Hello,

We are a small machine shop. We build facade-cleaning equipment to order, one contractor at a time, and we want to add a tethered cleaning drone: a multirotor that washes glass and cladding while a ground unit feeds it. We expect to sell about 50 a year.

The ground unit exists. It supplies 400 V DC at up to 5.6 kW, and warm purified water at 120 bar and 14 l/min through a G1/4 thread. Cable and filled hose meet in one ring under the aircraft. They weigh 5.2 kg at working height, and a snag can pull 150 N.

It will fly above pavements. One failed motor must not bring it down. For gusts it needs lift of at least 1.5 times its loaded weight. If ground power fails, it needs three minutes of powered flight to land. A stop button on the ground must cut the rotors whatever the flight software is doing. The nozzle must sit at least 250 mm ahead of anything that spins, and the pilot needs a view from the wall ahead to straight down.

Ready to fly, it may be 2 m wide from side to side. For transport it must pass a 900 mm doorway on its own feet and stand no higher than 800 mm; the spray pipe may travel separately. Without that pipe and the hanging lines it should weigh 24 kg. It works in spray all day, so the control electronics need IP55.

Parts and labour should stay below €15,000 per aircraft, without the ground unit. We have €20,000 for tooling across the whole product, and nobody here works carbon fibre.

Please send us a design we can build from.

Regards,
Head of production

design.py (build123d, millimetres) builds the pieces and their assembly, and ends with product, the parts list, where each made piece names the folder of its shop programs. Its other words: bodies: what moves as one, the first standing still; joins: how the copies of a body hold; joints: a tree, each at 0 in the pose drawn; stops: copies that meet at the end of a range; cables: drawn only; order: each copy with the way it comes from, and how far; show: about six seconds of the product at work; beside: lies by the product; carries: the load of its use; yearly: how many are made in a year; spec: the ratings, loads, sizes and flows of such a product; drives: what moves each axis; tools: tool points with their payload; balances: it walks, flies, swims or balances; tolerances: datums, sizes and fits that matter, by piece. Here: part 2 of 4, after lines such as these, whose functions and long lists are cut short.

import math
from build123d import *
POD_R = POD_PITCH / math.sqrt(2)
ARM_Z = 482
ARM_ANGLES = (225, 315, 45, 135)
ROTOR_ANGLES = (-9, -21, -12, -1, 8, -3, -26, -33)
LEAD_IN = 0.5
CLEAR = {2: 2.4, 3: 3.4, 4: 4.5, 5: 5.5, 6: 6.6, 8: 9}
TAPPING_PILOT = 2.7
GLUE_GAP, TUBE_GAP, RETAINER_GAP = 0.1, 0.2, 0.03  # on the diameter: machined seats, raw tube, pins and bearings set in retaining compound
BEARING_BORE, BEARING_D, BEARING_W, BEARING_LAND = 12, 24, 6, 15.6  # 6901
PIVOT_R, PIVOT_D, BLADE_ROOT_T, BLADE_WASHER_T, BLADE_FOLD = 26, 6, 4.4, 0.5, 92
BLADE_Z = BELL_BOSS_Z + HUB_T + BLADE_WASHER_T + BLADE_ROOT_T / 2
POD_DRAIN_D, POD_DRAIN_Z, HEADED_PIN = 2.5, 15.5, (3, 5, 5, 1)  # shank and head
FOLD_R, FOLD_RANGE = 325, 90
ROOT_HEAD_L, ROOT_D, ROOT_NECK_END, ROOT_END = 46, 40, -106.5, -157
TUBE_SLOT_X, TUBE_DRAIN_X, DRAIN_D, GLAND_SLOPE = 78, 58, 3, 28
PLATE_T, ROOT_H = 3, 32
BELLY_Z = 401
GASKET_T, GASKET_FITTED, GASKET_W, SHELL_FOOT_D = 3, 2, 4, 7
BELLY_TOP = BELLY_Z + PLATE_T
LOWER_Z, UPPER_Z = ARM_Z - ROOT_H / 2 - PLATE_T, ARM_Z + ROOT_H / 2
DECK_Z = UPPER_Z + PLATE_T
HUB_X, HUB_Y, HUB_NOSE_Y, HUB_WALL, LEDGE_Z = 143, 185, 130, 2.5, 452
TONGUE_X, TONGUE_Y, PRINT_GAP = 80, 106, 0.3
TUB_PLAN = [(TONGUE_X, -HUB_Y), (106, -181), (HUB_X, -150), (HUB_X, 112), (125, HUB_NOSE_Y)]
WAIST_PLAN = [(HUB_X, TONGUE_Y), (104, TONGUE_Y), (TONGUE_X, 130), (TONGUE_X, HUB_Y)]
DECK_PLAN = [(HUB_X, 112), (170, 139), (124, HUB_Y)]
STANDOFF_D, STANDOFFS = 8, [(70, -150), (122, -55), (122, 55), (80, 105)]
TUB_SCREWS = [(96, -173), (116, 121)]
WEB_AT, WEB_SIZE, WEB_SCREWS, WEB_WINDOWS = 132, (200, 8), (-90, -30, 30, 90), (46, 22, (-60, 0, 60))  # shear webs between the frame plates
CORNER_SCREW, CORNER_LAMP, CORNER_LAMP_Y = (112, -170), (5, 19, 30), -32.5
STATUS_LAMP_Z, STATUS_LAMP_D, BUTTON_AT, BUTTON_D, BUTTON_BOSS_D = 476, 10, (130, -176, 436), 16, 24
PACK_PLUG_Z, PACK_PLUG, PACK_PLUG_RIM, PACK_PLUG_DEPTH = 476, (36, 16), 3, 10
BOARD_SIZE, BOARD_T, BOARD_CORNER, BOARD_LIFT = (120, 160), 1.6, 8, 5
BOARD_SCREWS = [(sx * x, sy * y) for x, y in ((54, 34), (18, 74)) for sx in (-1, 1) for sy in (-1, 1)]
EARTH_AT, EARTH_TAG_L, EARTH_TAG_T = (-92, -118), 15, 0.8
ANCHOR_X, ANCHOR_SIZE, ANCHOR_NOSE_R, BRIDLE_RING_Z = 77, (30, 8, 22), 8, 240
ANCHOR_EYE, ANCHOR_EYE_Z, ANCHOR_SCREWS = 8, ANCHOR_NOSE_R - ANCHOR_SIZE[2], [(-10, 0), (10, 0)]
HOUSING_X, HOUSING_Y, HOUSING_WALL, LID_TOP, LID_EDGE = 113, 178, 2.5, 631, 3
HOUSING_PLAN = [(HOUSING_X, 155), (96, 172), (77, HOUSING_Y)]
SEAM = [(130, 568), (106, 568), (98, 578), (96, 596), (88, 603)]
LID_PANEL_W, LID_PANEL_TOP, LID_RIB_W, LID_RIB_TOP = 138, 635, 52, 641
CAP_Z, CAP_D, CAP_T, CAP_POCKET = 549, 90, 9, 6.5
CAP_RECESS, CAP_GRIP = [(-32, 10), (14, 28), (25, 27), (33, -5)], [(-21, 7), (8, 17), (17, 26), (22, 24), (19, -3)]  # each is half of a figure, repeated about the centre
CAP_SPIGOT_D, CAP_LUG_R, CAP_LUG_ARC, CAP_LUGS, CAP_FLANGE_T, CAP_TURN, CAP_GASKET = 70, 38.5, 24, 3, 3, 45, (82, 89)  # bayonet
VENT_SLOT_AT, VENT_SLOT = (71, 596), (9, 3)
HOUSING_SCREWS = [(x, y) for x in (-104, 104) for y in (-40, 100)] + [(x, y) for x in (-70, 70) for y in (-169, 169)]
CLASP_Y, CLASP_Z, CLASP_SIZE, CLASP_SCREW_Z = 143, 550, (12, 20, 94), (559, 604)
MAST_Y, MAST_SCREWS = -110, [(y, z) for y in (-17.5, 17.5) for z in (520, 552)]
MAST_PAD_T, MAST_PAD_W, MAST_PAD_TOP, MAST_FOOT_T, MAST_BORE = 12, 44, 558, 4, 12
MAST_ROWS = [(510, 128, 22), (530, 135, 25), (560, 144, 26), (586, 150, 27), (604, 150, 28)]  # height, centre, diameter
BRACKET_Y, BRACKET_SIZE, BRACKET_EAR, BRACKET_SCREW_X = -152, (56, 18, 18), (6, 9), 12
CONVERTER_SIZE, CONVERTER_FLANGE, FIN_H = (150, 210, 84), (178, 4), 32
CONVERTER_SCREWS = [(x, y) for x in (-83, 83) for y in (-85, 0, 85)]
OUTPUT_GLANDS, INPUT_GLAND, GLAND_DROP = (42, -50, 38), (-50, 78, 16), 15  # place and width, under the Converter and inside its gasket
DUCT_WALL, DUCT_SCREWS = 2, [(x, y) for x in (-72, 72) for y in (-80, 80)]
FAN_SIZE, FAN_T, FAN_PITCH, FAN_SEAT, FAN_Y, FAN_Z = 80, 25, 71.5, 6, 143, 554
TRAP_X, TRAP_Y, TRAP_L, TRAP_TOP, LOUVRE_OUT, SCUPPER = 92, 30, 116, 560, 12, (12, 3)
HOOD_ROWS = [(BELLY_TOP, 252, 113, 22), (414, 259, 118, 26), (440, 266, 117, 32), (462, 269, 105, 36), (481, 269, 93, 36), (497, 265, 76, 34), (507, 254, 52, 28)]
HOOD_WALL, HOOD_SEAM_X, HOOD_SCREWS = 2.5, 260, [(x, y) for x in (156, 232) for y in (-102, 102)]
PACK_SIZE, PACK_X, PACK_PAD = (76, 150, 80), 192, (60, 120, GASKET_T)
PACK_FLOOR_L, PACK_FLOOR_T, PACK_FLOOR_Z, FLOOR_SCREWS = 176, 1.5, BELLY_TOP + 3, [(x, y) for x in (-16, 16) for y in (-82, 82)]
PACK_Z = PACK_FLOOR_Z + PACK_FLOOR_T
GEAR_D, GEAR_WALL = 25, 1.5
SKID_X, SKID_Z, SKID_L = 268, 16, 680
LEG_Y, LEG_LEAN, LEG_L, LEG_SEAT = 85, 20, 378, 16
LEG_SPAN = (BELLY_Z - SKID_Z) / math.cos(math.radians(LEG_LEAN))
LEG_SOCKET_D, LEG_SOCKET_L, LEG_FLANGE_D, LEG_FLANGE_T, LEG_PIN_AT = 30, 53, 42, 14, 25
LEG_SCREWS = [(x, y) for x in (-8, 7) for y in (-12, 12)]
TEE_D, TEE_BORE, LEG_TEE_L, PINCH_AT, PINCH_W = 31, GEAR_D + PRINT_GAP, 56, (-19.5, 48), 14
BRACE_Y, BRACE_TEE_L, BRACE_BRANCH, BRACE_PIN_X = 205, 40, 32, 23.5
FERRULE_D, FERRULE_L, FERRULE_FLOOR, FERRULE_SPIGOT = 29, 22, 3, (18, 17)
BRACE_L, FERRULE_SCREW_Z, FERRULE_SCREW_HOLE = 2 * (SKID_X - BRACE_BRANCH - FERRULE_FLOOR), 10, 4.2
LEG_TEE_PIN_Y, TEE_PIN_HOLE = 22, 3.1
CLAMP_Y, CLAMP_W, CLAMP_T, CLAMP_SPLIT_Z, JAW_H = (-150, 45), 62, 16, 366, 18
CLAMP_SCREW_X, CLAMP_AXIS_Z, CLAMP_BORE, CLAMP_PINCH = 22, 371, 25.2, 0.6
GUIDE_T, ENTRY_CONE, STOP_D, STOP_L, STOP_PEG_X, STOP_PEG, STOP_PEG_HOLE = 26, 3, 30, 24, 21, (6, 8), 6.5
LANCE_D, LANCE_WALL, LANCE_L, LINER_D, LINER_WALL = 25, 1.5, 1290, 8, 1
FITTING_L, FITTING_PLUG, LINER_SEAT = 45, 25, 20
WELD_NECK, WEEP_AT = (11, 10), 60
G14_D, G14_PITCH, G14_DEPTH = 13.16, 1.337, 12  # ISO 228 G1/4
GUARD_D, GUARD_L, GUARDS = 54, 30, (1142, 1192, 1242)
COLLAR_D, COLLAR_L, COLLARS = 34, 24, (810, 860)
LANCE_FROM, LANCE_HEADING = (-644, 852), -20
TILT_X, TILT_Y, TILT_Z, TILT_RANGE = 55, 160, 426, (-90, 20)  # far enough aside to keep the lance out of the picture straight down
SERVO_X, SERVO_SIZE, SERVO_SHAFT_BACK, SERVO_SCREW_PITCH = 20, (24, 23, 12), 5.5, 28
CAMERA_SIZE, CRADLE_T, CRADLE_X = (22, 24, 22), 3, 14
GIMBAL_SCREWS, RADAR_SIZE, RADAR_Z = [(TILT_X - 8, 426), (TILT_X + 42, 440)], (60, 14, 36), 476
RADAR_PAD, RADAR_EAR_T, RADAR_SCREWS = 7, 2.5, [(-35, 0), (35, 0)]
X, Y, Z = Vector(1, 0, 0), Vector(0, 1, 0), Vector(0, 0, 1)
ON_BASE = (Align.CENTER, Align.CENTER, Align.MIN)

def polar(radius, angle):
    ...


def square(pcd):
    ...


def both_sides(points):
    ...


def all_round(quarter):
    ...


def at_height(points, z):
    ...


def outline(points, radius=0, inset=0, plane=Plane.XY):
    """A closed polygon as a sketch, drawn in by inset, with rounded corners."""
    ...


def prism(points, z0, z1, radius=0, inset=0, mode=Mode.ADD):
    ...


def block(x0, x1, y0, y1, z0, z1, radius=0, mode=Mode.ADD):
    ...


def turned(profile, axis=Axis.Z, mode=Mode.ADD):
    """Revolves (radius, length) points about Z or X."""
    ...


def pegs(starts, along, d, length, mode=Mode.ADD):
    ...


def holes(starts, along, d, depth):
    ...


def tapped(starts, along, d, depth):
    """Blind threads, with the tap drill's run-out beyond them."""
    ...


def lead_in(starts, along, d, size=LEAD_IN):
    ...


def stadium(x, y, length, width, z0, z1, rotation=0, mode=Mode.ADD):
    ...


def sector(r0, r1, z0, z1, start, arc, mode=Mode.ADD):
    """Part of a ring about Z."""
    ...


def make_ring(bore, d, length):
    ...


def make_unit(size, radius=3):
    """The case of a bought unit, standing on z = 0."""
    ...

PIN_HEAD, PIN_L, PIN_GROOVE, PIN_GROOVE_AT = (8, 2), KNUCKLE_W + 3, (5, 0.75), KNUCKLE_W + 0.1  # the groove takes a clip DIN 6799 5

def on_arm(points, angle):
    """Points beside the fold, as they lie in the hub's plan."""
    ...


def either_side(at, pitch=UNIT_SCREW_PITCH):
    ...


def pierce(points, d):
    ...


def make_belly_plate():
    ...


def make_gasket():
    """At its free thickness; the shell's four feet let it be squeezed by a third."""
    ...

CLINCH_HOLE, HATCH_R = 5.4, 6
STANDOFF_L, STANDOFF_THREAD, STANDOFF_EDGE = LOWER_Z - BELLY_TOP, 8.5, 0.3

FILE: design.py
def make_standoff():
    r, c = STANDOFF_D / 2, STANDOFF_EDGE
    with BuildPart() as standoff:
        turned([(0, 0), (r - c, 0), (r, c), (r, STANDOFF_L - c), (r - c, STANDOFF_L), (0, STANDOFF_L)])
        tapped([(0, 0, 0)], Z, 4, STANDOFF_THREAD)
        tapped([(0, 0, STANDOFF_L)], -Z, 4, STANDOFF_THREAD)
    return standoff.part


def pack_plug_section(x0, x1, rim=0, mode=Mode.ADD, z=PACK_PLUG_Z):
    half_w, half_h = PACK_PLUG[0] / 2 + rim, PACK_PLUG[1] / 2 + rim
    block(x0, x1, -half_w, half_w, z - half_h, z + half_h, mode=mode)


TUB_Z = BELLY_TOP + GASKET_FITTED
NOSE_LEAD_AT = (TILT_X + 8, 438)


def make_hub_shell():
    """Its upper seams and the lead holes of Camera, Wall radar and Altimeter are closed with non-setting sealant, which is left out"""
    lower, waist, w = both_sides(TUB_PLAN), all_round(WAIST_PLAN), HUB_WALL
    with BuildPart() as shell:
        prism(lower, TUB_Z, LEDGE_Z, 6)
        prism(waist, LEDGE_Z - w, LOWER_Z)
        pegs([BUTTON_AT], Y, BUTTON_BOSS_D, 24)
        prism(lower, TUB_Z + w, LEDGE_Z - w, 3.5, w, Mode.SUBTRACT)
        prism(lower, TUB_Z, TUB_Z + w, 3, GASKET_W, Mode.SUBTRACT)
        prism(waist, LEDGE_Z, LOWER_Z, 0, w, Mode.SUBTRACT)
        prism([(x, min(y, HUB_NOSE_Y - 4)) for x, y in waist if (abs(x), y) != (TONGUE_X, HUB_Y)], LEDGE_Z - w, LEDGE_Z, 0, w, Mode.SUBTRACT)
        for side in (1, -1):
            block(-TONGUE_X, TONGUE_X, *sorted((side * HUB_Y, side * (HUB_Y - w))), LOWER_Z, UPPER_Z)
            block(*sorted((side * HUB_X, side * (HUB_X - w))), -TONGUE_Y, TONGUE_Y, LOWER_Z, UPPER_Z)
            pack_plug_section(*sorted((side * HUB_X, side * (HUB_X - w))), PRINT_GAP / 2, Mode.SUBTRACT)
        pegs(at_height(both_sides(TUB_SCREWS), TUB_Z), Z, 14, 14)
        pegs(at_height(both_sides(TUB_SCREWS), BELLY_TOP), Z, SHELL_FOOT_D, GASKET_FITTED)
        holes(at_height(both_sides(TUB_SCREWS), BELLY_TOP), Z, TAPPING_PILOT, 12)
        holes([BUTTON_AT], Y, BUTTON_D + PRINT_GAP, 34)
        holes([(0, -HUB_Y, STATUS_LAMP_Z)], Y, STATUS_LAMP_D + PRINT_GAP, w)
        pegs([(x, HUB_NOSE_Y - 1, z) for x, z in GIMBAL_SCREWS], -Y, 8, 8)
        holes([(x, HUB_NOSE_Y, z) for x, z in GIMBAL_SCREWS], -Y, 2.2, 8)
        holes([(NOSE_LEAD_AT[0], HUB_NOSE_Y, NOSE_LEAD_AT[1])], -Y, 9, w)
        block(-40, 40, HUB_Y, HUB_Y + RADAR_PAD, RADAR_Z - 10, RADAR_Z + 10)
        holes([(x, HUB_Y + RADAR_PAD, RADAR_Z) for x, _ in RADAR_SCREWS], -Y, 2.2, RADAR_PAD + 1)
        holes([(0, HUB_Y + RADAR_PAD, RADAR_Z)], -Y, 8, RADAR_PAD + w)
    return shell.part


CORNER_FACE_R, ROOT_FLANK = FOLD_R + ROOT_NECK_END, 14
CORNER_PLANE = Plane((0, 0, 0), x_dir=(1, -1, 0), z_dir=Z)


def make_corner_cap():
    inner, h = TONGUE_X + PRINT_GAP, ROOT_H / 2
    root_side = on_arm([(ROOT_NECK_END - 0.2, -ROOT_FLANK), (ROOT_NECK_END - 34, -ROOT_FLANK)], -45)
    plan = [(inner, -HUB_Y), (DECK_PLAN[2][0] - 0.3, -HUB_Y), *root_side, (inner, root_side[1][1])]
    with BuildPart() as cap:
        prism(plan, -h, h)
        holes([(0, 0, 0)], CORNER_PLANE.x_dir, ROOT_D + 2 * PRINT_GAP, FOLD_R)
        block(inner + HUB_WALL, 97, -HUB_Y + HUB_WALL, -140, -h + HUB_WALL, h - HUB_WALL, mode=Mode.SUBTRACT)
        with Locations(CORNER_PLANE.location * Pos(CORNER_FACE_R, CORNER_LAMP_Y, 0)):
            Box(6, CORNER_LAMP[1] + PRINT_GAP, 2 * h, mode=Mode.SUBTRACT)
        holes([(130, -177, 0)], -X, 5, 52)
        holes([(*CORNER_SCREW, -h)], Z, TAPPING_PILOT, 2 * h)
    return cap.part


def make_root_filler():
    """Closes the hub between the root and the shell's side wall"""
    inner, near, h = HUB_X - 8, -TONGUE_Y - PRINT_GAP, ROOT_H / 2 - PRINT_GAP / 2
    flank = lambda x: (x, ROOT_FLANK * math.sqrt(2) - x)
    with BuildPart() as filler:
        prism([(inner, near), flank(inner), flank(HUB_X), (HUB_X, near)], -h, h)
        holes([(0, 0, 0)], CORNER_PLANE.x_dir, ROOT_D + GLUE_GAP, FOLD_R)
    return filler.part


def make_panel_lamp(barrel_d, barrel_l, bezel_d, bezel_h):
    with BuildPart() as lamp:
        pegs([(0, 0, 0)], Z, bezel_d, bezel_h)
        fillet(lamp.edges().sort_by(Axis.Z)[-1], bezel_h / 2)
        pegs([(0, 0, 0)], -Z, barrel_d, barrel_l)
    return lamp.part


def make_button():
    with BuildPart() as button:
        add(make_panel_lamp(BUTTON_D, 26, 20, 5))
        holes([(0, 0, 5)], -Z, 12, 1.5)
    return button.part


BOARD_PLAN = all_round([(BOARD_SIZE[0] / 2, BOARD_SIZE[1] / 2 - BOARD_CORNER), (BOARD_SIZE[0] / 2 - BOARD_CORNER, BOARD_SIZE[1] / 2)])


def make_board():
    """Varnished after soldering, but for its terminals and plugs."""
    with BuildPart() as board:
        with BuildSketch():
            Polygon(*BOARD_PLAN, align=None)
            pierce(BOARD_SCREWS, 3.2)
        extrude(amount=BOARD_T)
    return board.part


ANCHOR_THREAD, ANCHOR_FOOT = 8.5, 11


def make_anchor():
    w, t, _ = ANCHOR_SIZE
    with BuildPart() as anchor:
        with BuildSketch(Plane.XZ):
            Rectangle(w, ANCHOR_FOOT, align=(Align.CENTER, Align.MAX))
            with Locations((0, ANCHOR_EYE_Z)):
                Circle(ANCHOR_NOSE_R)
            nose_x, nose_z = polar(ANCHOR_NOSE_R, -45)
            Polygon(*both_sides([(w / 2, -ANCHOR_FOOT), (nose_x, ANCHOR_EYE_Z + nose_z)])[::-1], align=None)
        extrude(amount=t / 2, both=True)
        holes([(0, -t / 2, ANCHOR_EYE_Z)], Y, ANCHOR_EYE, t)
        for side in (1, -1):
            lead_in([(0, side * t / 2, ANCHOR_EYE_Z)], -side * Y, ANCHOR_EYE)
        tapped(at_height(ANCHOR_SCREWS, 0), -Z, 4, ANCHOR_THREAD)
    return anchor.part


UNIT_THREAD = 6


def make_inlet():
    with BuildPart() as inlet:
        stadium(0, 0, 42, 26, -7, 0)
        pegs([(0, 0, 0)], Z, 20, 26)
        holes([(0, 0, -7)], Z, 16, 16)
        holes(at_height(either_side((0, 0)), 0), -Z, 3, UNIT_THREAD)
    return inlet.part


def make_earth_tag():
    with BuildPart() as tag:
        Cylinder(4.5, EARTH_TAG_T, align=ON_BASE)
        block(0, EARTH_TAG_L, -2, 2, 0, EARTH_TAG_T)
        pegs([(EARTH_TAG_L, 0, 2.1)], -X, 4, 7)
        holes([(0, 0, 0)], Z, 4.3, EARTH_TAG_T)
    return tag.part


def make_altimeter():
    with BuildPart() as altimeter:
        pegs([(0, 0, 0)], -Z, 58, 12)
        fillet(altimeter.edges().sort_by(Axis.Z)[0], 10)
        holes(at_height(either_side((0, 0)), 0), -Z, 3, UNIT_THREAD)
    return altimeter.part


# ---- Upper housing
def housing_skin():
    """Housing and lid as one hollow body, before the seam parts them."""
    plan, w = all_round(HOUSING_PLAN), HOUSING_WALL
    with BuildPart() as skin:
        prism(plan, DECK_Z, LID_TOP, 8)
        chamfer(skin.faces().sort_by(Axis.Z)[-1].edges(), LID_EDGE)
        steps = [(LID_PANEL_W / 2 + 4, LID_TOP - LID_EDGE - 1), (LID_PANEL_W / 2 + 4, LID_TOP), (LID_PANEL_W / 2, LID_PANEL_TOP), (LID_RIB_W / 2 + 6, LID_PANEL_TOP), (LID_RIB_W / 2, LID_RIB_TOP)]
        extrude(outline(both_sides(steps), plane=Plane.XZ), HOUSING_Y, both=True)
        prism(plan, DECK_Z, LID_TOP - w, 8 - w, w, Mode.SUBTRACT)
        for width, ceiling in ((LID_PANEL_W, LID_PANEL_TOP - w), (LID_RIB_W, LID_RIB_TOP - 3)):
            block(-width / 2, width / 2, w - HOUSING_Y, HOUSING_Y - w, LID_TOP - 2 * LID_EDGE, ceiling, mode=Mode.SUBTRACT)
    return skin.part


def under_seam(lift=0):
    side = [(SEAM[0][0], DECK_Z - 20), *SEAM]
    with BuildPart() as room:
        extrude(outline([(x, z + lift) for x, z in both_sides(side)], 4, plane=Plane.XZ), HOUSING_Y + 10, both=True)
    return room.part


def wall_band(outer, inner, low, high):
    """A band that follows the seam, between two depths under the skin."""
    plan = all_round(HOUSING_PLAN)
    with BuildPart() as band:
        prism(plan, DECK_Z, LID_TOP, 8 - outer, outer)
        prism(plan, DECK_Z, LID_TOP, 8 - inner, inner, Mode.SUBTRACT)
        add(under_seam(high), mode=Mode.INTERSECT)
        add(under_seam(low), mode=Mode.SUBTRACT)
    return band.part


CLASPS = [(sx, sy * CLASP_Y) for sx in (1, -1) for sy in (-1, 1)]
FAN_SCREWS = [(x * FAN_PITCH / 2, FAN_Z + z * FAN_PITCH / 2) for x in (-1, 1) for z in (-1, 1)]
INSERT_L, MAST_LEAD_Z = 8, 536
CAP_PLACE = Pos(0, -HOUSING_Y, CAP_Z) * Rot(90, 0, 0)  # z outward from the cap's face
CAP_SEAT, CAP_LUG_ANGLES = -CAP_T - GASKET_FITTED, [360 * k / CAP_LUGS for k in range(CAP_LUGS)]
CAP_LUG_TOP, CAP_END = CAP_SEAT - CAP_FLANGE_T, CAP_SEAT - 2 * CAP_FLANGE_T


def clasp_bosses(z):
    for side, y in CLASPS:
        pegs([(side * (HOUSING_X - 1), y, z)], -side * X, 11, INSERT_L + 1)
        holes([(side * HOUSING_X, y, z)], -side * X, 5, INSERT_L + 2)


def bayonet_room():
    """What the cap needs of its collar: a recess, a bore, and for each lug a notch and a track with two stops."""
    reach, back, half = CAP_LUG_R + LEAD_IN, CAP_END - LEAD_IN, CAP_LUG_ARC / 2
    with BuildPart() as room:
        pegs([(0, 0, 0)], -Z, CAP_D + 2 * PRINT_GAP, -CAP_SEAT)
        pegs([(0, 0, 0)], -Z, CAP_SPIGOT_D + 2 * PRINT_GAP, -back)
        for angle in CAP_LUG_ANGLES:
            sector(CAP_SPIGOT_D / 2 - 1, reach, back, CAP_LUG_TOP, angle - half, CAP_LUG_ARC + CAP_TURN)
            sector(CAP_SPIGOT_D / 2 - 1, reach, CAP_LUG_TOP, CAP_SEAT, angle + CAP_TURN - half - 1, CAP_LUG_ARC + 2)
    return room.part


def make_housing():
    w, inside = HOUSING_WALL, HOUSING_Y - HOUSING_WALL
    with BuildPart() as housing:
        add(housing_skin())
        add(under_seam(), mode=Mode.INTERSECT)
        add(wall_band(w - 1, w + 2.2, -6, -0.5))
        add(wall_band(w + PRINT_GAP, w + 2.2, -3, 4))
        clasp_bosses(CLASP_SCREW_Z[0])
        pegs(at_height(HOUSING_SCREWS, DECK_Z), Z, 14, 14)
        holes(at_height(HOUSING_SCREWS, DECK_Z), Z, TAPPING_PILOT, 12)
        pegs([(0, -inside, CAP_Z)], Y, CAP_D + 2 * w, LEAD_IN - CAP_END - w)
        add(CAP_PLACE * bayonet_room(), mode=Mode.SUBTRACT)
        with BuildSketch(Plane.XZ.offset(HOUSING_Y)):
            with Locations(*both_sides([VENT_SLOT_AT])):
                SlotOverall(*VENT_SLOT)
        extrude(amount=-2 * w, mode=Mode.SUBTRACT)
        # behind each side's slots the air must climb a wall, and the water runs back out
        for side in (1, -1):
            block(*sorted((side * TRAP_X, side * (HOUSING_X - 1))), TRAP_Y - TRAP_L / 2, TRAP_Y + TRAP_L / 2, DECK_Z, TRAP_TOP)
            block(*sorted((side * (TRAP_X + w), side * (HOUSING_X - w))), TRAP_Y - TRAP_L / 2 + w, TRAP_Y + TRAP_L / 2 - w, DECK_Z, TRAP_TOP, mode=Mode.SUBTRACT)
            with BuildSketch(Plane.YZ.offset(side * HOUSING_X)):
                with Locations((TRAP_Y, DECK_Z + 24)):
                    with GridLocations(9, 0, 12, 1):
                        SlotOverall(34, 6, 90)
                with Locations(*[(y, DECK_Z) for y in (-140, -65, TRAP_Y, 135)]):
                    Rectangle(*SCUPPER, align=(Align.CENTER, Align.MIN))
            extrude(amount=-side * w, mode=Mode.SUBTRACT)
        # the fan blows through a shroud and a louvre whose blades slope down and overlap
        outer, throat, run = FAN_SIZE / 2 + 2, FAN_SIZE / 2 - 2, w + LOUVRE_OUT
        block(-outer, outer, FAN_Y + FAN_T + LEAD_IN, inside, FAN_Z - outer, FAN_Z + outer)
        block(-throat, throat, FAN_Y, inside, FAN_Z - throat + 4, FAN_Z + throat, mode=Mode.SUBTRACT)
        extrude(outline([(HOUSING_Y, DECK_Z + 2), (inside + run, DECK_Z + 2), (inside + run, FAN_Z + outer - run), (HOUSING_Y, FAN_Z + outer - w)], plane=Plane.YZ), outer, both=True)
        for z in range(int(FAN_Z - throat + 4), int(FAN_Z + throat), 12):
            extrude(outline([(inside, z), (inside + run, z - run), (inside + run, z + 9.5 - run), (inside, z + 9.5)], plane=Plane.YZ), throat, both=True, mode=Mode.SUBTRACT)
        for side in (1, -1):
            block(*sorted((side * (HOUSING_X - 1), side * (HOUSING_X - MAST_PAD_T))), MAST_Y - MAST_PAD_W / 2, MAST_Y + MAST_PAD_W / 2, DECK_Z + 10, MAST_PAD_TOP)
            holes([(side * HOUSING_X, MAST_Y + y, z) for y, z in MAST_SCREWS], -side * X, TAPPING_PILOT, MAST_PAD_T)
            holes([(side * HOUSING_X, MAST_Y, MAST_LEAD_Z)], -side * X, MAST_BORE, MAST_PAD_T)
    return housing.part


BRACKET_SCREWS = [(-BRACKET_SCREW_X, BRACKET_Y), (BRACKET_SCREW_X, BRACKET_Y)]


def make_lid():
    with BuildPart() as lid:
        add(housing_skin())
        add(under_seam(), mode=Mode.SUBTRACT)
        add(wall_band(-1, 1, -2, 1.5), mode=Mode.SUBTRACT)
        clasp_bosses(CLASP_SCREW_Z[1])
        holes(at_height(BRACKET_SCREWS, LID_RIB_TOP), -Z, CLEAR[4], 3)
    return lid.part


def make_intake_cap():
    """Pushed in and turned clockwise. It opens on the air way behind the fins, to clean it, and on the service socket."""
    whole = lambda half: [*half, *[(-x, -y) for x, y in half]]
    r, half = CAP_SPIGOT_D / 2, CAP_LUG_ARC / 2
    with BuildPart() as cap:
        turned([(0, 0), (CAP_D / 2 - 1, 0), (CAP_D / 2, -1), (CAP_D / 2, -CAP_T), (r, -CAP_T), (r, CAP_END + 1), (r - 1, CAP_END), (r - HOUSING_WALL, CAP_END), (r - HOUSING_WALL, -CAP_T), (0, -CAP_T)])
        prism(whole(CAP_RECESS), -CAP_POCKET, 0, 5, mode=Mode.SUBTRACT)
        prism(whole(CAP_GRIP), -CAP_POCKET, 0, 2)
        for angle in CAP_LUG_ANGLES:
            sector(r - 1, CAP_LUG_R, CAP_END, CAP_LUG_TOP, angle - half, CAP_LUG_ARC)
            # the lug's ramp draws the gasket tight
            ramp_section = outline([(-1, CAP_LUG_TOP), (7, CAP_LUG_TOP), (-1, CAP_LUG_TOP - 1.5)], plane=Plane.YZ.offset(r))
            extrude(Rot(0, 0, angle - half) * ramp_section, CAP_LUG_R - r + 1, dir=(*polar(1, angle - half), 0), mode=Mode.SUBTRACT)
    return cap.part


def make_cap_gasket():
    """At its free thickness; the bayonet squeezes it by a third."""
    return make_ring(*CAP_GASKET, GASKET_T)


def make_clasp():
    """Screwed to housing and lid, so that the 400 V Converter can't be reached without a tool."""
    t, w, h = CLASP_SIZE
    with BuildPart() as clasp:
        extrude(outline([(0, 0), (t - 4, 0), (t, 14), (t, h - 8), (t - 4, h), (0, h)], plane=Plane.XZ), w / 2, both=True)
        fillet(clasp.edges().filter_by(lambda edge: edge.center().X > 1), 2.5)
        for z in CLASP_SCREW_Z:
            holes([(0, 0, z - CLASP_Z)], X, CLEAR[4], t)
            holes([(4, 0, z - CLASP_Z)], X, 8.5, t)
    return clasp.part


MAST_TOP, MAST_X, ANTENNA_STUD, STUD_FLAT = MAST_ROWS[-1][0], MAST_ROWS[-1][1], (14, 16), 6
ANTENNA_SCREW = (MAST_X, -STUD_FLAT - 9.5, 594)


def make_mast():
    with BuildPart() as mast:
        for z, x, d in MAST_ROWS:
            with BuildSketch(Plane.XY.offset(z)):
                with Locations((x, 0)):
                    Circle(d / 2)
        loft()
        pegs([(MAST_X, 0, MAST_TOP)], -Z, MAST_ROWS[-1][2] + 2, 4)
        pegs([ANTENNA_SCREW], Y, 7, 6)
        extrude(outline([(HOUSING_X, 512), (128, 512), (142, 556), (HOUSING_X, 562)], 2, plane=Plane.XZ), 8, both=True)
        extrude(outline(both_sides([(MAST_PAD_W / 2, 514), (MAST_PAD_W / 2, MAST_PAD_TOP)]), 4, plane=Plane.YZ.offset(HOUSING_X)), MAST_FOOT_T, dir=X)
        holes([(HOUSING_X, y, z) for y, z in MAST_SCREWS], X, 3.8, MAST_FOOT_T)
        with BuildLine(Plane.XZ) as way:
            Spline((HOUSING_X - 1, MAST_LEAD_Z), (140, 550), (MAST_X, MAST_TOP - ANTENNA_STUD[1]), tangents=((1, 0), (0, 1)))
        with BuildSketch(Plane.YZ.offset(HOUSING_X - 1)):
            with Locations((0, MAST_LEAD_Z)):
                Circle(MAST_BORE / 2)
        sweep(path=way.line, mode=Mode.SUBTRACT)
        holes([(MAST_X, 0, MAST_TOP)], -Z, ANTENNA_STUD[0] + PRINT_GAP, ANTENNA_STUD[1] + 1)
        holes([ANTENNA_SCREW], Y, 2.2, 10)
    return mast.part


def make_antenna(d, height):
    """The screw in the mast bears on the stud's flat, and so clocks it."""
    with BuildPart() as antenna:
        turned([(0, 0), (d / 2, 0), (d / 2 - 0.5, height), (0, height)])
        fillet(antenna.faces().sort_by(Axis.Z)[-1].edges(), 5)
        pegs([(0, 0, 0)], -Z, *ANTENNA_STUD)
        block(-d / 2, d / 2, -d / 2, -STUD_FLAT, 2 - ANTENNA_STUD[1], -6, mode=Mode.SUBTRACT)
    return antenna.part


BRACKET_EYES, BRACKET_THREAD, BRACKET_EAR_HOLE = [(19, 12, 6), (24, 6, 3)], 8.5, 4


def make_top_bracket():
    (w, t, h), (ear_w, ear_h) = BRACKET_SIZE, BRACKET_EAR
    with BuildPart() as bracket:
        with BuildSketch(Plane.XZ):
            Rectangle(w, h + ear_h, align=(Align.CENTER, Align.MIN))
            with Locations((0, h)):
                RectangleRounded(w - 2 * ear_w, 2 * ear_h, 3.2, align=(Align.CENTER, Align.MIN), mode=Mode.SUBTRACT)
        extrude(amount=t / 2, both=True)
        for x, z, d in BRACKET_EYES:
            holes([(x, -t / 2, z)], Y, d, t)
        holes([(-w / 2, 0, h + ear_h / 2)], X, BRACKET_EAR_HOLE, w)
        tapped([(x, 0, 0) for x, _ in BRACKET_SCREWS], Z, 4, BRACKET_THREAD)
    return bracket.part


CONVERTER_Z, DUCT_THREAD = DECK_Z + GASKET_FITTED, 8
FIN_TOP = CONVERTER_Z + CONVERTER_SIZE[2]


def make_converter():
    (w, length, h), (flange_w, flange_t) = CONVERTER_SIZE, CONVERTER_FLANGE
    with BuildPart() as converter:
        add(make_unit(CONVERTER_SIZE, 2))
        add(make_unit((flange_w, length, flange_t), 5))
        with BuildSketch(Plane.XY.offset(h)):
            with GridLocations(10, 0, 14, 1):
                Rectangle(7, length)
        extrude(amount=-FIN_H, mode=Mode.SUBTRACT)
        pegs(at_height(CONVERTER_SCREWS, 0), -Z, 10, GASKET_FITTED)
        for x, y, width in (OUTPUT_GLANDS, INPUT_GLAND):
            block(x - width / 2, x + width / 2, y - 8, y + 8, -GLAND_DROP, 0, 2)
        holes(at_height(CONVERTER_SCREWS, flange_t), -Z, CLEAR[4], flange_t + GASKET_FITTED)
        holes(at_height(DUCT_SCREWS, h), -Z, 3, DUCT_THREAD)
    return converter.part


def duct_section(y, half, low, high):
    return outline([(-half, low), (half, low), (half, high), (-half, high)], 1, plane=Plane.XZ.offset(-y))


def make_air_duct():
    """Roofs the fins and leads their air to the fan"""
    w, half, end, seat, fan = DUCT_WALL, (CONVERTER_SIZE[0] + PRINT_GAP) / 2, (CONVERTER_SIZE[1] + PRINT_GAP) / 2, FAN_Y - FAN_SEAT, FAN_SIZE / 2
    with BuildPart() as duct:
        block(-half - w, half + w, -end, end, FIN_TOP - 8, FIN_TOP + w)
        block(-half, half, -end, end, FIN_TOP - 8, FIN_TOP, mode=Mode.SUBTRACT)
        loft([duct_section(end, half + w, FIN_TOP - FIN_H - 8, FIN_TOP + w), duct_section(seat, fan + 4, FAN_Z - fan - 4, FAN_Z + fan + 2)])
        loft([duct_section(end, half - 1, FIN_TOP - FIN_H - 5, FIN_TOP), duct_section(seat, fan + 1, FAN_Z - fan - 1, FAN_Z + fan)], mode=Mode.SUBTRACT)
        extrude(duct_section(seat, fan + 4, FAN_Z - fan - 4, FAN_Z + fan + 2), FAN_SEAT, dir=Y)
        holes([(0, seat, FAN_Z)], Y, FAN_SIZE - 4, FAN_SEAT)
        holes([(x, seat, z) for x, z in FAN_SCREWS], Y, 5, FAN_SEAT)
        holes([(0, seat - DRAIN_D, FAN_Z - fan + 4)], -Z, DRAIN_D, 12)
        holes(at_height(DUCT_SCREWS, FIN_TOP), Z, CLEAR[3], w)
    return duct.part


FAN_SCREW_SEAT = 19


def make_fan():
    corners = square(FAN_PITCH * math.sqrt(2))
    with BuildPart() as fan:
        add(make_unit((FAN_SIZE, FAN_SIZE, FAN_T), 4))
        Hole(FAN_SIZE / 2 - 2)
        Cylinder(16, FAN_T, align=ON_BASE)
        with Locations((0, 0, FAN_T / 2)):
            with PolarLocations(27, 7):
                Box(24, 20, 1.5, rotation=(40, 0, 0))
        holes(at_height(corners, 0), Z, CLEAR[4], FAN_T)
        holes(at_height(corners, FAN_SCREW_SEAT), Z, 10, FAN_T)
    return fan.part


# ---- Side housings
def hood_section(row, wall=0):
    z, outer, half, radius = row
    with BuildSketch(Plane.XY.offset(z)) as section:
        Polygon((HUB_X + PRINT_GAP + wall, wall - half), (outer - wall, wall - half), (outer - wall, half - wall), (HUB_X + PRINT_GAP + wall, half - wall), align=None)
        fillet(section.vertices().group_by(Axis.X)[-1], radius - wall)
    return section.sketch


def make_hood():
    w, (pack_x, pack_y, pack_z) = HOOD_WALL, PACK_SIZE
    *body, (top, outer, half, radius) = HOOD_ROWS
    inner_rows = [(z - (k == 0), x, y - (k > 2) * (k - 2) * 0.6, r) for k, (z, x, y, r) in enumerate(body)] + [(top - w, outer + 2, half + 4, radius)]
    with BuildPart() as room:
        loft([hood_section(row, w) for row in inner_rows])
        # frames that hold the pack
        for y in (-45, 45):
            block(HUB_X, 280, y - w / 2, y + w / 2, BELLY_Z, top, mode=Mode.SUBTRACT)
        block(PACK_X - w / 2, PACK_X + w / 2, -130, 130, BELLY_Z, top, mode=Mode.SUBTRACT)
        block(PACK_X - pack_x / 2 - PRINT_GAP, PACK_X + pack_x / 2 + PRINT_GAP, -pack_y / 2 - PRINT_GAP, pack_y / 2 + PRINT_GAP, BELLY_Z, PACK_Z + pack_z + GASKET_FITTED)
        for side in (1, -1):
            stadium(PACK_X, side * abs(FLOOR_SCREWS[0][1]), 44, 11, PACK_Z, PACK_Z + 12, mode=Mode.SUBTRACT)
        block(PACK_X - pack_x / 2 - PRINT_GAP, PACK_X + pack_x / 2 + PRINT_GAP, -PACK_FLOOR_L / 2 - PRINT_GAP, PACK_FLOOR_L / 2 + PRINT_GAP, BELLY_Z, PACK_Z)
        for x, y in HOOD_SCREWS:
            stadium(x, math.copysign(abs(y) + 10, y), 32, 12, BELLY_Z, BELLY_TOP + 14, 90, Mode.SUBTRACT)
    with BuildPart() as seam:
        block(HOOD_SEAM_X, HOOD_SEAM_X + 1.2, -130, 130, BELLY_Z, top)
        loft([hood_section(row, 0.7) for row in HOOD_ROWS], mode=Mode.SUBTRACT)
    with BuildPart() as hood:
        loft([hood_section(row) for row in HOOD_ROWS])
        add(seam.part, mode=Mode.SUBTRACT)
        add(room.part, mode=Mode.SUBTRACT)
        holes([(PACK_X + x, y, PACK_Z) for x, y in FLOOR_SCREWS], Z, 2.2, 10)
        holes(at_height(HOOD_SCREWS, BELLY_TOP), Z, 5, INSERT_L + 2)
        pack_plug_section(HUB_X, HUB_X + 2 * w, PACK_PLUG_RIM + 1, Mode.SUBTRACT)
    return hood.part


def make_pack_floor():
    """Keeps the pack in its housing when that comes off"""
    with BuildPart() as floor:
        with BuildSketch():
            RectangleRounded(PACK_SIZE[0], PACK_FLOOR_L, 4)
            with GridLocations(0, 68, 1, 2):
                RectangleRounded(PACK_SIZE[0] - 26, 56, 8, mode=Mode.SUBTRACT)
            pierce(FLOOR_SCREWS, 3.2)
        extrude(amount=PACK_FLOOR_T)
    return floor.part


def make_pack():
    with BuildPart() as pack:
        add(make_unit(PACK_SIZE, 4))
        pack_plug_section(-PACK_SIZE[0] / 2, PACK_PLUG_DEPTH + 1 - PACK_SIZE[0] / 2, PRINT_GAP, Mode.SUBTRACT, PACK_PLUG_Z - PACK_Z)
    return pack.part


def make_pack_plug():
    """The pack slides onto it as the side housing goes home"""
    with BuildPart() as plug:
        pack_plug_section(HUB_X - HUB_WALL, PACK_X - PACK_SIZE[0] / 2 + PACK_PLUG_DEPTH)
        chamfer(plug.faces().sort_by(Axis.X)[-1].edges(), 1.5)
        pack_plug_section(HUB_X, HUB_X + 2, PACK_PLUG_RIM)
    return plug.part


# ---- Landing gear
LEG_THREAD, LEG_PIN_HOLE = 8.2, 5.2
LEG_TOP_PLANE = Plane((0, 0, 0), x_dir=(math.cos(math.radians(LEG_LEAN)), 0, -math.sin(math.radians(LEG_LEAN))), z_dir=(math.sin(math.radians(LEG_LEAN)), 0, math.cos(math.radians(LEG_LEAN))))
LEG_FLANGE_TOP = 9


def leg_socket_outside():
    sleeve, flange, c = LEG_SOCKET_D / 2, LEG_FLANGE_D / 2, LEAD_IN
    return [(sleeve - c, -LEG_SOCKET_L), (sleeve, c - LEG_SOCKET_L), (sleeve, -LEG_FLANGE_T), (flange - 2, -LEG_FLANGE_T), (flange, 2 - LEG_FLANGE_T), (flange, LEG_FLANGE_TOP)]


def leg_socket_inside():
    bore, c = (GEAR_D + TUBE_GAP) / 2, LEAD_IN
    return [(bore + c, -LEG_SOCKET_L), (bore, c - LEG_SOCKET_L), (bore, -LEG_SEAT)]


def make_leg_socket():
    sleeve = LEG_SOCKET_D / 2
    with BuildPart() as socket:
        turned([(0, LEG_FLANGE_TOP), *leg_socket_outside()[::-1], *leg_socket_inside(), (0, -LEG_SEAT)])
        split(bisect_by=LEG_TOP_PLANE, keep=Keep.BOTTOM)
        tapped([LEG_TOP_PLANE.from_local_coords(p) for p in LEG_SCREWS], -LEG_TOP_PLANE.z_dir, 4, LEG_THREAD)
        holes([(-sleeve, 0, -LEG_PIN_AT)], X, LEG_PIN_HOLE, LEG_SOCKET_D)
    return socket.part


def make_leg():
    with BuildPart() as leg:
        add(make_ring(GEAR_D - 2 * GEAR_WALL, GEAR_D, LEG_L))
        holes([(-GEAR_D / 2, 0, LEG_L + LEG_SEAT - LEG_PIN_AT)], X, LEG_PIN_HOLE, GEAR_D)
    return leg.part


TEE_PINS_Y = (-BRACE_Y, BRACE_Y, LEG_TEE_PIN_Y - LEG_Y, LEG_TEE_PIN_Y + LEG_Y)

BRACE_SCREWS_Z = (FERRULE_SCREW_Z - FERRULE_FLOOR, BRACE_L - FERRULE_SCREW_Z + FERRULE_FLOOR)


def make_skid():
    with BuildPart() as skid:
        add(make_ring(GEAR_D - 2 * GEAR_WALL, GEAR_D, SKID_L))
        holes([(0, 0, SKID_L / 2 + y) for y in TEE_PINS_Y], -Y, TEE_PIN_HOLE, GEAR_D)
    return skid.part


def make_brace():
    with BuildPart() as brace:
        add(make_ring(GEAR_D - 2 * GEAR_WALL, GEAR_D, BRACE_L))
        holes([(0, -GEAR_D / 2, z) for z in BRACE_SCREWS_Z], Y, FERRULE_SCREW_HOLE, GEAR_D)
    return brace.part


LEG_FOOT = LEG_SPAN - LEG_SEAT - LEG_L


def make_leg_tee():
    x, z = PINCH_AT
    with BuildPart() as tee:
        pegs([(0, -LEG_TEE_L / 2, 0)], Y, TEE_D, LEG_TEE_L)
        pegs([(0, 0, 0)], Z, TEE_D - 0.6, LEG_TEE_L)
        extrude(outline([(x - 6, z - 7), (0, z - 7), (0, z + 7), (x - 6, z + 7)], 3, plane=Plane.XZ), PINCH_W / 2, both=True)
        holes([(0, -LEG_TEE_L / 2, 0)], Y, TEE_BORE, LEG_TEE_L)
        holes([(0, 0, LEG_FOOT)], Z, TEE_BORE, LEG_TEE_L)
        lead_in([(0, 0, LEG_TEE_L)], -Z, GEAR_D)
        block(-TEE_D, 0, -1, 1, LEG_FOOT + 8, LEG_TEE_L, mode=Mode.SUBTRACT)
        holes([(x, -PINCH_W / 2, z)], Y, CLEAR[4], PINCH_W)
        holes([(0, LEG_TEE_PIN_Y, 0)], LEG_TOP_PLANE.z_dir, TEE_PIN_HOLE, TEE_D)
    return tee.part


def make_brace_tee():
    with BuildPart() as tee:
        pegs([(0, -BRACE_TEE_L / 2, 0)], Y, TEE_D, BRACE_TEE_L)
        pegs([(0, 0, 0)], -X, LEG_SOCKET_D, BRACE_BRANCH)
        holes([(0, -BRACE_TEE_L / 2, 0)], Y, TEE_BORE, BRACE_TEE_L)
        holes([(-BRACE_BRANCH, 0, 0)], X, FERRULE_SPIGOT[0] + PRINT_GAP, FERRULE_SPIGOT[1] + 0.5)
        lead_in([(-BRACE_BRANCH, 0, 0)], X, FERRULE_SPIGOT[0] + PRINT_GAP)
        holes([(-BRACE_PIN_X, -TEE_D / 2, 0)], Y, CLEAR[5], TEE_D)
        holes([(0, 0, 0)], Z, TEE_PIN_HOLE, TEE_D)
    return tee.part


FERRULE_PIN_Z = BRACE_PIN_X - BRACE_BRANCH


def ferrule_outside():
    r, spigot, end, c = FERRULE_D / 2, FERRULE_SPIGOT[0] / 2, -FERRULE_SPIGOT[1], LEAD_IN
    return [(spigot - c, end), (spigot, end + c), (spigot, 0), (r, 0), (r, FERRULE_L - c), (r - c, FERRULE_L)]


def ferrule_inside():
    bore, c = (GEAR_D + TUBE_GAP) / 2, LEAD_IN
    return [(bore + c, FERRULE_L), (bore, FERRULE_L - c), (bore, FERRULE_FLOOR)]


def make_ferrule():
    d, length = FERRULE_SPIGOT
    with BuildPart() as ferrule:
        turned([(0, -length), *ferrule_outside(), *ferrule_inside(), (0, FERRULE_FLOOR)])
        holes([(0, -d / 2, FERRULE_PIN_Z)], Y, LEG_PIN_HOLE, d)
        holes([(0, -FERRULE_D / 2, FERRULE_SCREW_Z)], Y, FERRULE_SCREW_HOLE, FERRULE_D)
    return ferrule.part


def make_skid_cap():
    with BuildPart() as cap:
        pegs([(0, 0, -28)], Z, 2 * SKID_Z, 34)
        fillet(cap.edges().sort_by(Axis.Z)[-1], 5)
        holes([(0, 0, 0)], -Z, 0.97 * GEAR_D, 28)
    return cap.part


SKEWER_L = 35


def make_skewer():
    with BuildPart() as skewer:
        extrude(outline([(-7, -6), (8, -6), (30, -8), (44, -5), (44, 5), (30, 8), (8, 6), (-7, 6)], 3, plane=Plane.XY.offset(2)), 11)
        extrude(outline([(9, 0), (50, 0), (50, 7), (16, 9)], plane=Plane.XZ), 10, both=True, mode=Mode.SUBTRACT)
        pegs([(0, 0, 0)], Z, 11, 2)
        pegs([(0, 0, 0)], -Z, 5, SKEWER_L)
    return skewer.part


# ---- Lance and its clamps
CLAMP_THREAD, CLAMP_MOUNT_THREAD, CLAMP_SCREW_L, GUIDE_CONE = 13.5, 8.5, 30, 1.5
CLAMP_SCREWS = [(-CLAMP_SCREW_X, 0), (CLAMP_SCREW_X, 0)]


def make_clamp_body():
    with BuildPart() as body:
        block(-CLAMP_W / 2, CLAMP_W / 2, -CLAMP_T / 2, CLAMP_T / 2, CLAMP_SPLIT_Z, BELLY_Z)
        holes([(0, -CLAMP_T / 2, CLAMP_AXIS_Z)], Y, CLAMP_BORE, CLAMP_T)
        lead_in([(0, CLAMP_T / 2, CLAMP_AXIS_Z)], -Y, CLAMP_BORE, ENTRY_CONE)
        tapped(at_height(CLAMP_SCREWS, CLAMP_SPLIT_Z), Z, 5, CLAMP_THREAD)
        tapped(at_height(CLAMP_SCREWS, BELLY_Z), -Z, 4, CLAMP_MOUNT_THREAD)
    return body.part


def make_lance_guide():
    with BuildPart() as guide:
        block(-CLAMP_W / 2, CLAMP_W / 2, -GUIDE_T / 2, GUIDE_T / 2, CLAMP_SPLIT_Z - JAW_H, BELLY_Z)
        holes([(0, -GUIDE_T / 2, CLAMP_AXIS_Z)], Y, CLAMP_BORE, GUIDE_T)
        lead_in([(0, GUIDE_T / 2, CLAMP_AXIS_Z)], -Y, CLAMP_BORE, GUIDE_CONE)
        lead_in([(0, -GUIDE_T / 2, CLAMP_AXIS_Z)], Y, CLAMP_BORE)
        holes([(STOP_PEG_X, GUIDE_T / 2, CLAMP_AXIS_Z)], -Y, STOP_PEG_HOLE, STOP_PEG[1] + 2)
        tapped(at_height(CLAMP_SCREWS, BELLY_Z), -Z, 4, CLAMP_MOUNT_THREAD)
    return guide.part


def make_clamp_jaw():
    with BuildPart() as jaw:
        block(1 - CLAMP_W / 2, CLAMP_W / 2 - 1, -CLAMP_T / 2, CLAMP_T / 2, CLAMP_SPLIT_Z - JAW_H, CLAMP_SPLIT_Z)
        holes([(0, -CLAMP_T / 2, CLAMP_AXIS_Z + CLAMP_PINCH)], Y, CLAMP_BORE, CLAMP_T)
        lead_in([(0, CLAMP_T / 2, CLAMP_AXIS_Z + CLAMP_PINCH)], -Y, CLAMP_BORE, ENTRY_CONE)
        holes(at_height(CLAMP_SCREWS, CLAMP_SPLIT_Z), -Z, CLEAR[5], JAW_H)
    return jaw.part


def make_lance_tube():
    """It holds no pressure, and a leak shows at its weep hole. Carbon on the aircraft"""
    with BuildPart() as tube:
        add(make_ring(LANCE_D - 2 * LANCE_WALL, LANCE_D, LANCE_L))
        holes([(0, 0, LANCE_L - WEEP_AT)], -Y, DRAIN_D, LANCE_D)
    return tube.part


# The liner is TIG-welded into the necks of both fittings and tried at 180 bar before it goes into the tube.
# Only the inlet fitting is bonded there: the nozzle's slides, so that heat loads no joint.
NECK_TOP = FITTING_PLUG + WELD_NECK[1]
LINER_START = NECK_TOP - LINER_SEAT
LINER_L, WATER_BORE, G14_CORE = LANCE_L - 2 * LINER_START, LINER_D - 2 * LINER_WALL, 11.8


def make_liner():
    return make_ring(WATER_BORE, LINER_D, LINER_L)


PLUG_D, G14_RUN_OUT, LINER_BORE = LANCE_D - 2 * LANCE_WALL - TUBE_GAP, 4, LINER_D + 0.1
# Diameter, taper of the mouth, spanner flats and their length
INLET_FITTING, NOZZLE_FITTING = (LANCE_D, (3, 8), 22, 20), (PLUG_D, (LEAD_IN, LEAD_IN), 19, 14)


def fitting_outside(d, taper):
    r, plug, neck = d / 2, PLUG_D / 2, WELD_NECK[0] / 2
    shoulder = [(r, 0), (plug, 0)] if r > plug else []
    return [(r - taper[0], -FITTING_L), (r, taper[1] - FITTING_L), *shoulder, (plug, FITTING_PLUG - 1), (plug - 1, FITTING_PLUG), (neck, FITTING_PLUG), (neck, NECK_TOP)]


def make_fitting(d, taper, flats, flats_l):
    mouth = [(0, 0, -FITTING_L)]
    with BuildPart() as fitting:
        turned([(0, -FITTING_L), *fitting_outside(d, taper), (0, NECK_TOP)])
        holes(mouth, Z, G14_D, G14_DEPTH)
        holes(mouth, Z, G14_CORE, G14_DEPTH + G14_RUN_OUT)
        holes(mouth, Z, WATER_BORE, FITTING_L + NECK_TOP)
        holes([(0, 0, NECK_TOP)], -Z, LINER_BORE, LINER_SEAT)
        for side in (1, -1):
            block(*sorted((side * flats / 2, side * d)), -d, d, -FITTING_L, flats_l - FITTING_L, mode=Mode.SUBTRACT)
    return fitting.part


def make_lance_fitting():
    """Flush with the tube, and tapered to find the clamp."""
    return make_fitting(*INLET_FITTING)


def make_nozzle_fitting():
    return make_fitting(*NOZZLE_FITTING)


NIPPLE_THREAD, SEAL_RING = 12, (18, 1.5)
NIPPLE_SEAT = FITTING_L + SEAL_RING[1]


def make_nipple(profile, orifice):
    """A bought G1/4 fitting: thread toward -z, captive sealing ring, hexagon, then its own profile."""
    with BuildPart() as nipple:
        turned([(0, -NIPPLE_THREAD), (G14_D / 2, -NIPPLE_THREAD), (G14_D / 2, 1), *profile, (0, profile[-1][1])])
        with BuildSketch():
            RegularPolygon(9.5, 6, major_radius=False)
        extrude(amount=7)
        pegs([(0, 0, 0)], -Z, *SEAL_RING)
        Hole(orifice / 2)
        holes([(0, 0, -NIPPLE_THREAD)], Z, WATER_BORE, NIPPLE_THREAD + profile[-1][1] - 2)
    return nipple.part


def make_guard():
    bore, hub = (LANCE_D + PRINT_GAP) / 2, COLLAR_D / 2 - 1
    with BuildPart() as guard:
        turned([(bore, 0), (hub, 0), (hub, 10), (GUARD_D / 2, GUARD_L - 8), (GUARD_D / 2, GUARD_L - 2), (GUARD_D / 2 - 2, GUARD_L), (bore, GUARD_L)])
    return guard.part


def make_collar():
    bore, r = (LANCE_D + PRINT_GAP) / 2, COLLAR_D / 2
    with BuildPart() as collar:
        turned([(bore, 0), (r - 2, 0), (r, 2), (r, COLLAR_L - 2), (r - 2, COLLAR_L), (bore, COLLAR_L)])
    return collar.part


def make_lance_stop():
    """Bonded on once the nozzle is tight, with its peg in line with the fan"""
    (peg_d, peg_l), arm_t = STOP_PEG, 8
    with BuildPart() as stop:
        Cylinder(STOP_D / 2, STOP_L, align=ON_BASE)
        stadium(STOP_PEG_X / 2, 0, STOP_PEG_X + 12, 12, 0, arm_t)
        Hole((LANCE_D + PRINT_GAP) / 2)
        pegs([(STOP_PEG_X, 0, 0)], -Z, peg_d, peg_l)
        chamfer(stop.edges().sort_by(Axis.Z)[0], 1.5)
    return stop.part


# ---- Nose camera; x along the tilt axis, from its middle
SERVO_SCREWS = [(-SERVO_SHAFT_BACK + side * SERVO_SCREW_PITCH / 2, 0) for side in (-1, 1)]
SERVO_TAB_X, SERVO_TAB_T, SPLINE_D, SPLINE_FLAT = SERVO_X + 6, 2, 5, 1.8
CAMERA_SCREWS = [(-6, 0), (6, 0)]


def make_gimbal_bracket():
    back, y0, y1 = HUB_NOSE_Y - TILT_Y, SERVO_SCREWS[0][0], SERVO_SCREWS[1][0]
    with BuildPart() as bracket:
        block(-14, 48, back, back + 3, -12, 20)
        block(SERVO_X, SERVO_TAB_X, back, y1 + 4, -SERVO_SIZE[2] / 2, 13)
        block(SERVO_X, SERVO_TAB_X, y0 + 2.4, y1 - 2.4, -SERVO_SIZE[2], SERVO_SIZE[2] / 2 + 0.1, mode=Mode.SUBTRACT)
        holes([(SERVO_TAB_X, y, z) for y, z in SERVO_SCREWS], -X, 1.7, 6)
        holes([(x - TILT_X, back, z - TILT_Z) for x, z in GIMBAL_SCREWS], Y, 3.2, 3)
        holes([(NOSE_LEAD_AT[0] - TILT_X, back, NOSE_LEAD_AT[1] - TILT_Z)], Y, 9, 3)
    return bracket.part


def make_servo_case():
    (h, length, w), mid = SERVO_SIZE, -SERVO_SHAFT_BACK
    with BuildPart() as case:
        block(SERVO_X, SERVO_X + h, mid - length / 2, mid + length / 2, -w / 2, w / 2)
        block(SERVO_TAB_X, SERVO_TAB_X + SERVO_TAB_T, mid - 17, mid + 17, -w / 2, w / 2)
        holes([(SERVO_TAB_X, y, z) for y, z in SERVO_SCREWS], X, 2.4, SERVO_TAB_T)
        holes([(SERVO_X, 0, 0)], X, SPLINE_D + 0.1, 8)
    return case.part


def flatted_shaft(play=0):
    with BuildSketch(Plane.YZ.offset(CRADLE_X + 1.5)) as section:
        Circle(SPLINE_D / 2 + play)
        Rectangle(2 * SPLINE_D, 2 * (SPLINE_FLAT + play), mode=Mode.INTERSECT)
    return section.sketch


def make_servo_output():
    start = CRADLE_X + 1.5
    with BuildPart() as output:
        extrude(flatted_shaft(), SERVO_X - start)
        pegs([(SERVO_X, 0, 0)], X, SPLINE_D, 8)
        holes([(start, 0, 0)], X, 2, 6)
    return output.part


def make_cradle():
    w, length, h = CAMERA_SIZE
    with BuildPart() as cradle:
        block(-w / 2, CRADLE_X + 5, -length / 2 - CRADLE_T, -length / 2, -8, 8)
        block(CRADLE_X, CRADLE_X + 5, -length / 2, 0, -8, 8)
        pegs([(CRADLE_X, 0, 0)], X, 16, 5)
        holes([(CRADLE_X, 0, 0)], X, CLEAR[2], 5)
        extrude(flatted_shaft(0.1), 5, mode=Mode.SUBTRACT)
        holes([(x, -length / 2, z) for x, z in CAMERA_SCREWS], -Y, CLEAR[2], CRADLE_T)
    return cradle.part


def make_camera():
    w, length, h = CAMERA_SIZE
    with BuildPart() as camera:
        block(-w / 2, w / 2, -length / 2, length / 2, -h / 2, h / 2, 2)
        pegs([(0, length / 2, 0)], Y, 14, 7)
        holes([(x, -length / 2, z) for x, z in CAMERA_SCREWS], Y, 2, 4)
    return camera.part


def make_radar():
    w, t, h = RADAR_SIZE
    with BuildPart() as radar:
        add(make_unit((w, h, t), 5))
        stadium(0, 0, 80, 12, 0, RADAR_EAR_T)
        holes(at_height(RADAR_SCREWS, 0), Z, 3.2, RADAR_EAR_T)
    return radar.part


# ---- Standard parts. Machine screws and plain nuts are set with thread locker, unless they have a locking patch or a nylon-insert nut.
def make_screw(d, length, head_d, head_h, key=0, dome=False, shoulder=None):
    with BuildPart() as screw:
        crown = [(head_d / 2, head_h * 0.2), (head_d * 0.4, head_h * 0.7), (head_d * 0.25, head_h)] if dome else [(head_d / 2, head_h * 0.9), (head_d * 0.45, head_h)]
        shank = [(d / 2, -shoulder[1]), (shoulder[0] / 2, -shoulder[1]), (shoulder[0] / 2, 0)] if shoulder else [(d / 2, 0)]
        turned([(0, -length), (d * 0.38, -length), (d / 2, d * 0.12 - length), *shank, (head_d / 2, 0), *crown, (0, head_h)])
        if key:
            with BuildSketch(Plane.XY.offset(head_h)):
                RegularPolygon(key / 2, 6, major_radius=False)
            extrude(amount=-0.55 * head_h, mode=Mode.SUBTRACT)
    return screw.part


def cap_screw(d, length):
    return make_screw(d, length, {3: 5.5, 4: 7}[d], d, {3: 2.5, 4: 3}[d])


def button_screw(d, length):
    return make_screw(d, length, 1.9 * d, 0.55 * d, {3: 2, 4: 2.5, 5: 3}[d], dome=True)


def pan_screw(d, length, head_d, head_h, point=0):
    with BuildPart() as screw:
        turned([(0, -length), (d * (0.1 if point else 0.38), -length), (d / 2, (point or d * 0.12) - length), (d / 2, 0), (head_d / 2, 0), (head_d / 2, head_h * 0.55), (head_d * 0.34, head_h), (0, head_h)])
        with BuildSketch(Plane.XY.offset(head_h)):
            for angle in (0, 90):
                Rectangle(head_d * 0.5, head_d * 0.12, angle)
        extrude(amount=-head_h / 2, mode=Mode.SUBTRACT)
    return screw.part


def m4_lock_nut():
    d, flats, hexagon, height = 4, 7, 3.2, 5
    with BuildPart() as nut:
        with BuildSketch():
            RegularPolygon(flats / 2, 6, major_radius=False)
        extrude(amount=hexagon)
        turned([(0, hexagon), (flats * 0.47, hexagon), (flats * 0.4, height), (0, height)])
        Hole(d / 2)
    return nut.part


def gear_nut():
    with BuildPart() as nut:
        with BuildSketch():
            RegularPolygon(4, 6, major_radius=False)
        extrude(amount=4.7)
        Hole(2.5)
    return nut.part


def insert(d, length):
    with BuildPart() as bush:
        turned([(d / 2, -length), (d / 2 + 0.5, -length), (d / 2 + 0.5, 0), (d / 2, 0)])
    return bush.part


def dowel(d, length):
    with BuildPart() as pin:
        Cylinder(d / 2, length, align=ON_BASE)
        chamfer(pin.edges().filter_by(GeomType.CIRCLE), d / 10)
    return pin.part


def headed_pin():
    d, length, head_d, head_h = HEADED_PIN
    with BuildPart() as pin:
        turned([(0, -length), (d * 0.4, -length), (d / 2, d / 10 - length), (d / 2, 0), (head_d / 2, 0), (head_d / 2, head_h), (0, head_h)])
    return pin.part


def clinch_nut():
    with BuildPart() as nut:
        turned([(2, -0.9), (CLINCH_HOLE / 2, -0.9), (CLINCH_HOLE / 2, 0), (3.95, 0), (3.95, 2), (2, 2)])
    return nut.part


def e_clip():
    with BuildPart() as clip:
        add(make_ring(PIN_GROOVE[0], 11, 0.7))
        block(0, 6, -2.1, 2.1, 0, 0.7, mode=Mode.SUBTRACT)
    return clip.part


def bearing_outer():
    with BuildPart() as ring:
        add(make_ring(16.2, BEARING_D, BEARING_W))
        chamfer(ring.edges().filter_by(GeomType.CIRCLE).sort_by(SortBy.RADIUS)[-2:], 0.3)
    return ring.part


# ---- Where things go
def aimed(at, way):
    """A place whose z points along way."""
    return Plane(at, z_dir=way).location


FLIP, HALF_TURN = Rot(180, 0, 0), Rot(0, 0, 180)
FOLDS = [Pos(0, 0, ARM_Z) * Rot(0, 0, angle) * Pos(FOLD_R, 0, 0) for angle in ARM_ANGLES]
PODS = [fold * Pos(POD_R - FOLD_R, 0, 0) for fold in FOLDS]
MOTORS = [pod * turn for pod in PODS for turn in (Location(), FLIP)]
UPRIGHT = [Pos(PODS[m // 2].position) * Rot(0, 0, angle) for m, angle in enumerate(ROTOR_ANGLES)]
ROTORS = [place * (FLIP if m % 2 else Location()) for m, place in enumerate(UPRIGHT)]
BLADES = [[place * Rot(0, 0, turn) * Pos(PIVOT_R, 0, -BLADE_Z if m % 2 else BLADE_Z) for turn in (180, 0)] for m, place in enumerate(UPRIGHT)]
SIDES = [Location(), HALF_TURN]
CORNERS = [Pos(0, 0, ARM_Z) * turn for turn in (Rot(0, 180, 0), Location(), FLIP, HALF_TURN)]
LEGS = [Pos(sx * SKID_X, sy * LEG_Y, SKID_Z) * side * Rot(0, -LEG_LEAN, 0) for sx, side in zip((1, -1), SIDES) for sy in (-1, 1)]
LEG_PINS = [leg * Pos(0, 0, LEG_SPAN - LEG_PIN_AT) * Rot(0, 0, -90) for leg in LEGS]
BRACE_TEES = [Pos(sx * SKID_X, sy * BRACE_Y, SKID_Z) * side for sx, side in zip((1, -1), SIDES) for sy in (-1, 1)]
BRACE_PINS = [Pos(tee.position) * Pos(-math.copysign(BRACE_PIN_X, tee.position.X), 0, 0) for tee in BRACE_TEES]
CLASP_PLACES = [Pos(side * HOUSING_X, y, CLASP_Z) * Rot(0, 0, 90 - 90 * side) for side, y in CLASPS]
MASTS = [Pos(0, MAST_Y, 0) * side for side in SIDES]
TILT = Pos(TILT_X, TILT_Y, TILT_Z)
LANCE_SLOPE = math.degrees(math.atan((GUARD_D - LANCE_D) / 2 / (GUARDS[0] + GUARD_L - 8 + FITTING_L)))
LANCE = Pos(*LANCE_FROM, LANCE_D / 2) * Rot(0, 0, LANCE_HEADING) * Rot(0, 90 - LANCE_SLOPE, 0) * Pos(0, 0, FITTING_L) * Rot(0, 0, 90)
LANCE_ENDS = [LANCE, LANCE * Pos(0, 0, LANCE_L) * FLIP]
PIN_HEAD_SIDE, LEVER_DOWN = Pos(0, -LEG_SOCKET_D / 2, 0), Rot(90, 0, 0) * Rot(0, 0, -90)
FERRULES = [tee * Pos(-BRACE_BRANCH, 0, 0) * Rot(0, -90, 0) for tee in BRACE_TEES]
FERRULE_SCREWS = [Pos((ferrule * Pos(0, 0, FERRULE_SCREW_Z)).position) for ferrule in FERRULES]
WEBS = [Pos(0, 0, ARM_Z) * Rot(0, 0, angle) * Pos(0, WEB_AT, 0) for angle in (0, 90, 180, 270)]
BOARD_Z = LOWER_Z + PLATE_T + BOARD_LIFT
DAMPER_T = 4


def copies(shape, places):
    return [place * shape for place in places]


def each(places, inner):
    return [place * spot for place in places for spot in inner]


def up(points, z):
    return [Pos(x, y, z) for x, y in points]


def down(points, z):
    return [Pos(x, y, z) * FLIP for x, y in points]


if __name__ == "__main__":
    m4x10, m4x10_button, m3x8, skewer = cap_screw(4, 10), button_screw(4, 10), button_screw(3, 8), make_skewer()
    tapping, small_tapping, m4_insert = pan_screw(3.5, 13, 6.6, 2.9, 2.8), pan_screw(2.9, 9.5, 5.5, 2.4, 2.3), insert(4, INSERT_L)
    assembly = Compound(children=[
        Pos(0, 0, BELLY_Z) * make_belly_plate(),  # Belly plate-1
        Pos(0, 0, BELLY_TOP) * make_gasket(),  # Hub gasket-1
        Location() * make_hub_shell(),  # Hub shell-1
        *copies(tapping, down(both_sides(TUB_SCREWS), BELLY_Z)),  # Shell screw
        *copies(make_standoff(), up(both_sides(STANDOFFS), BELLY_TOP)),  # Standoff
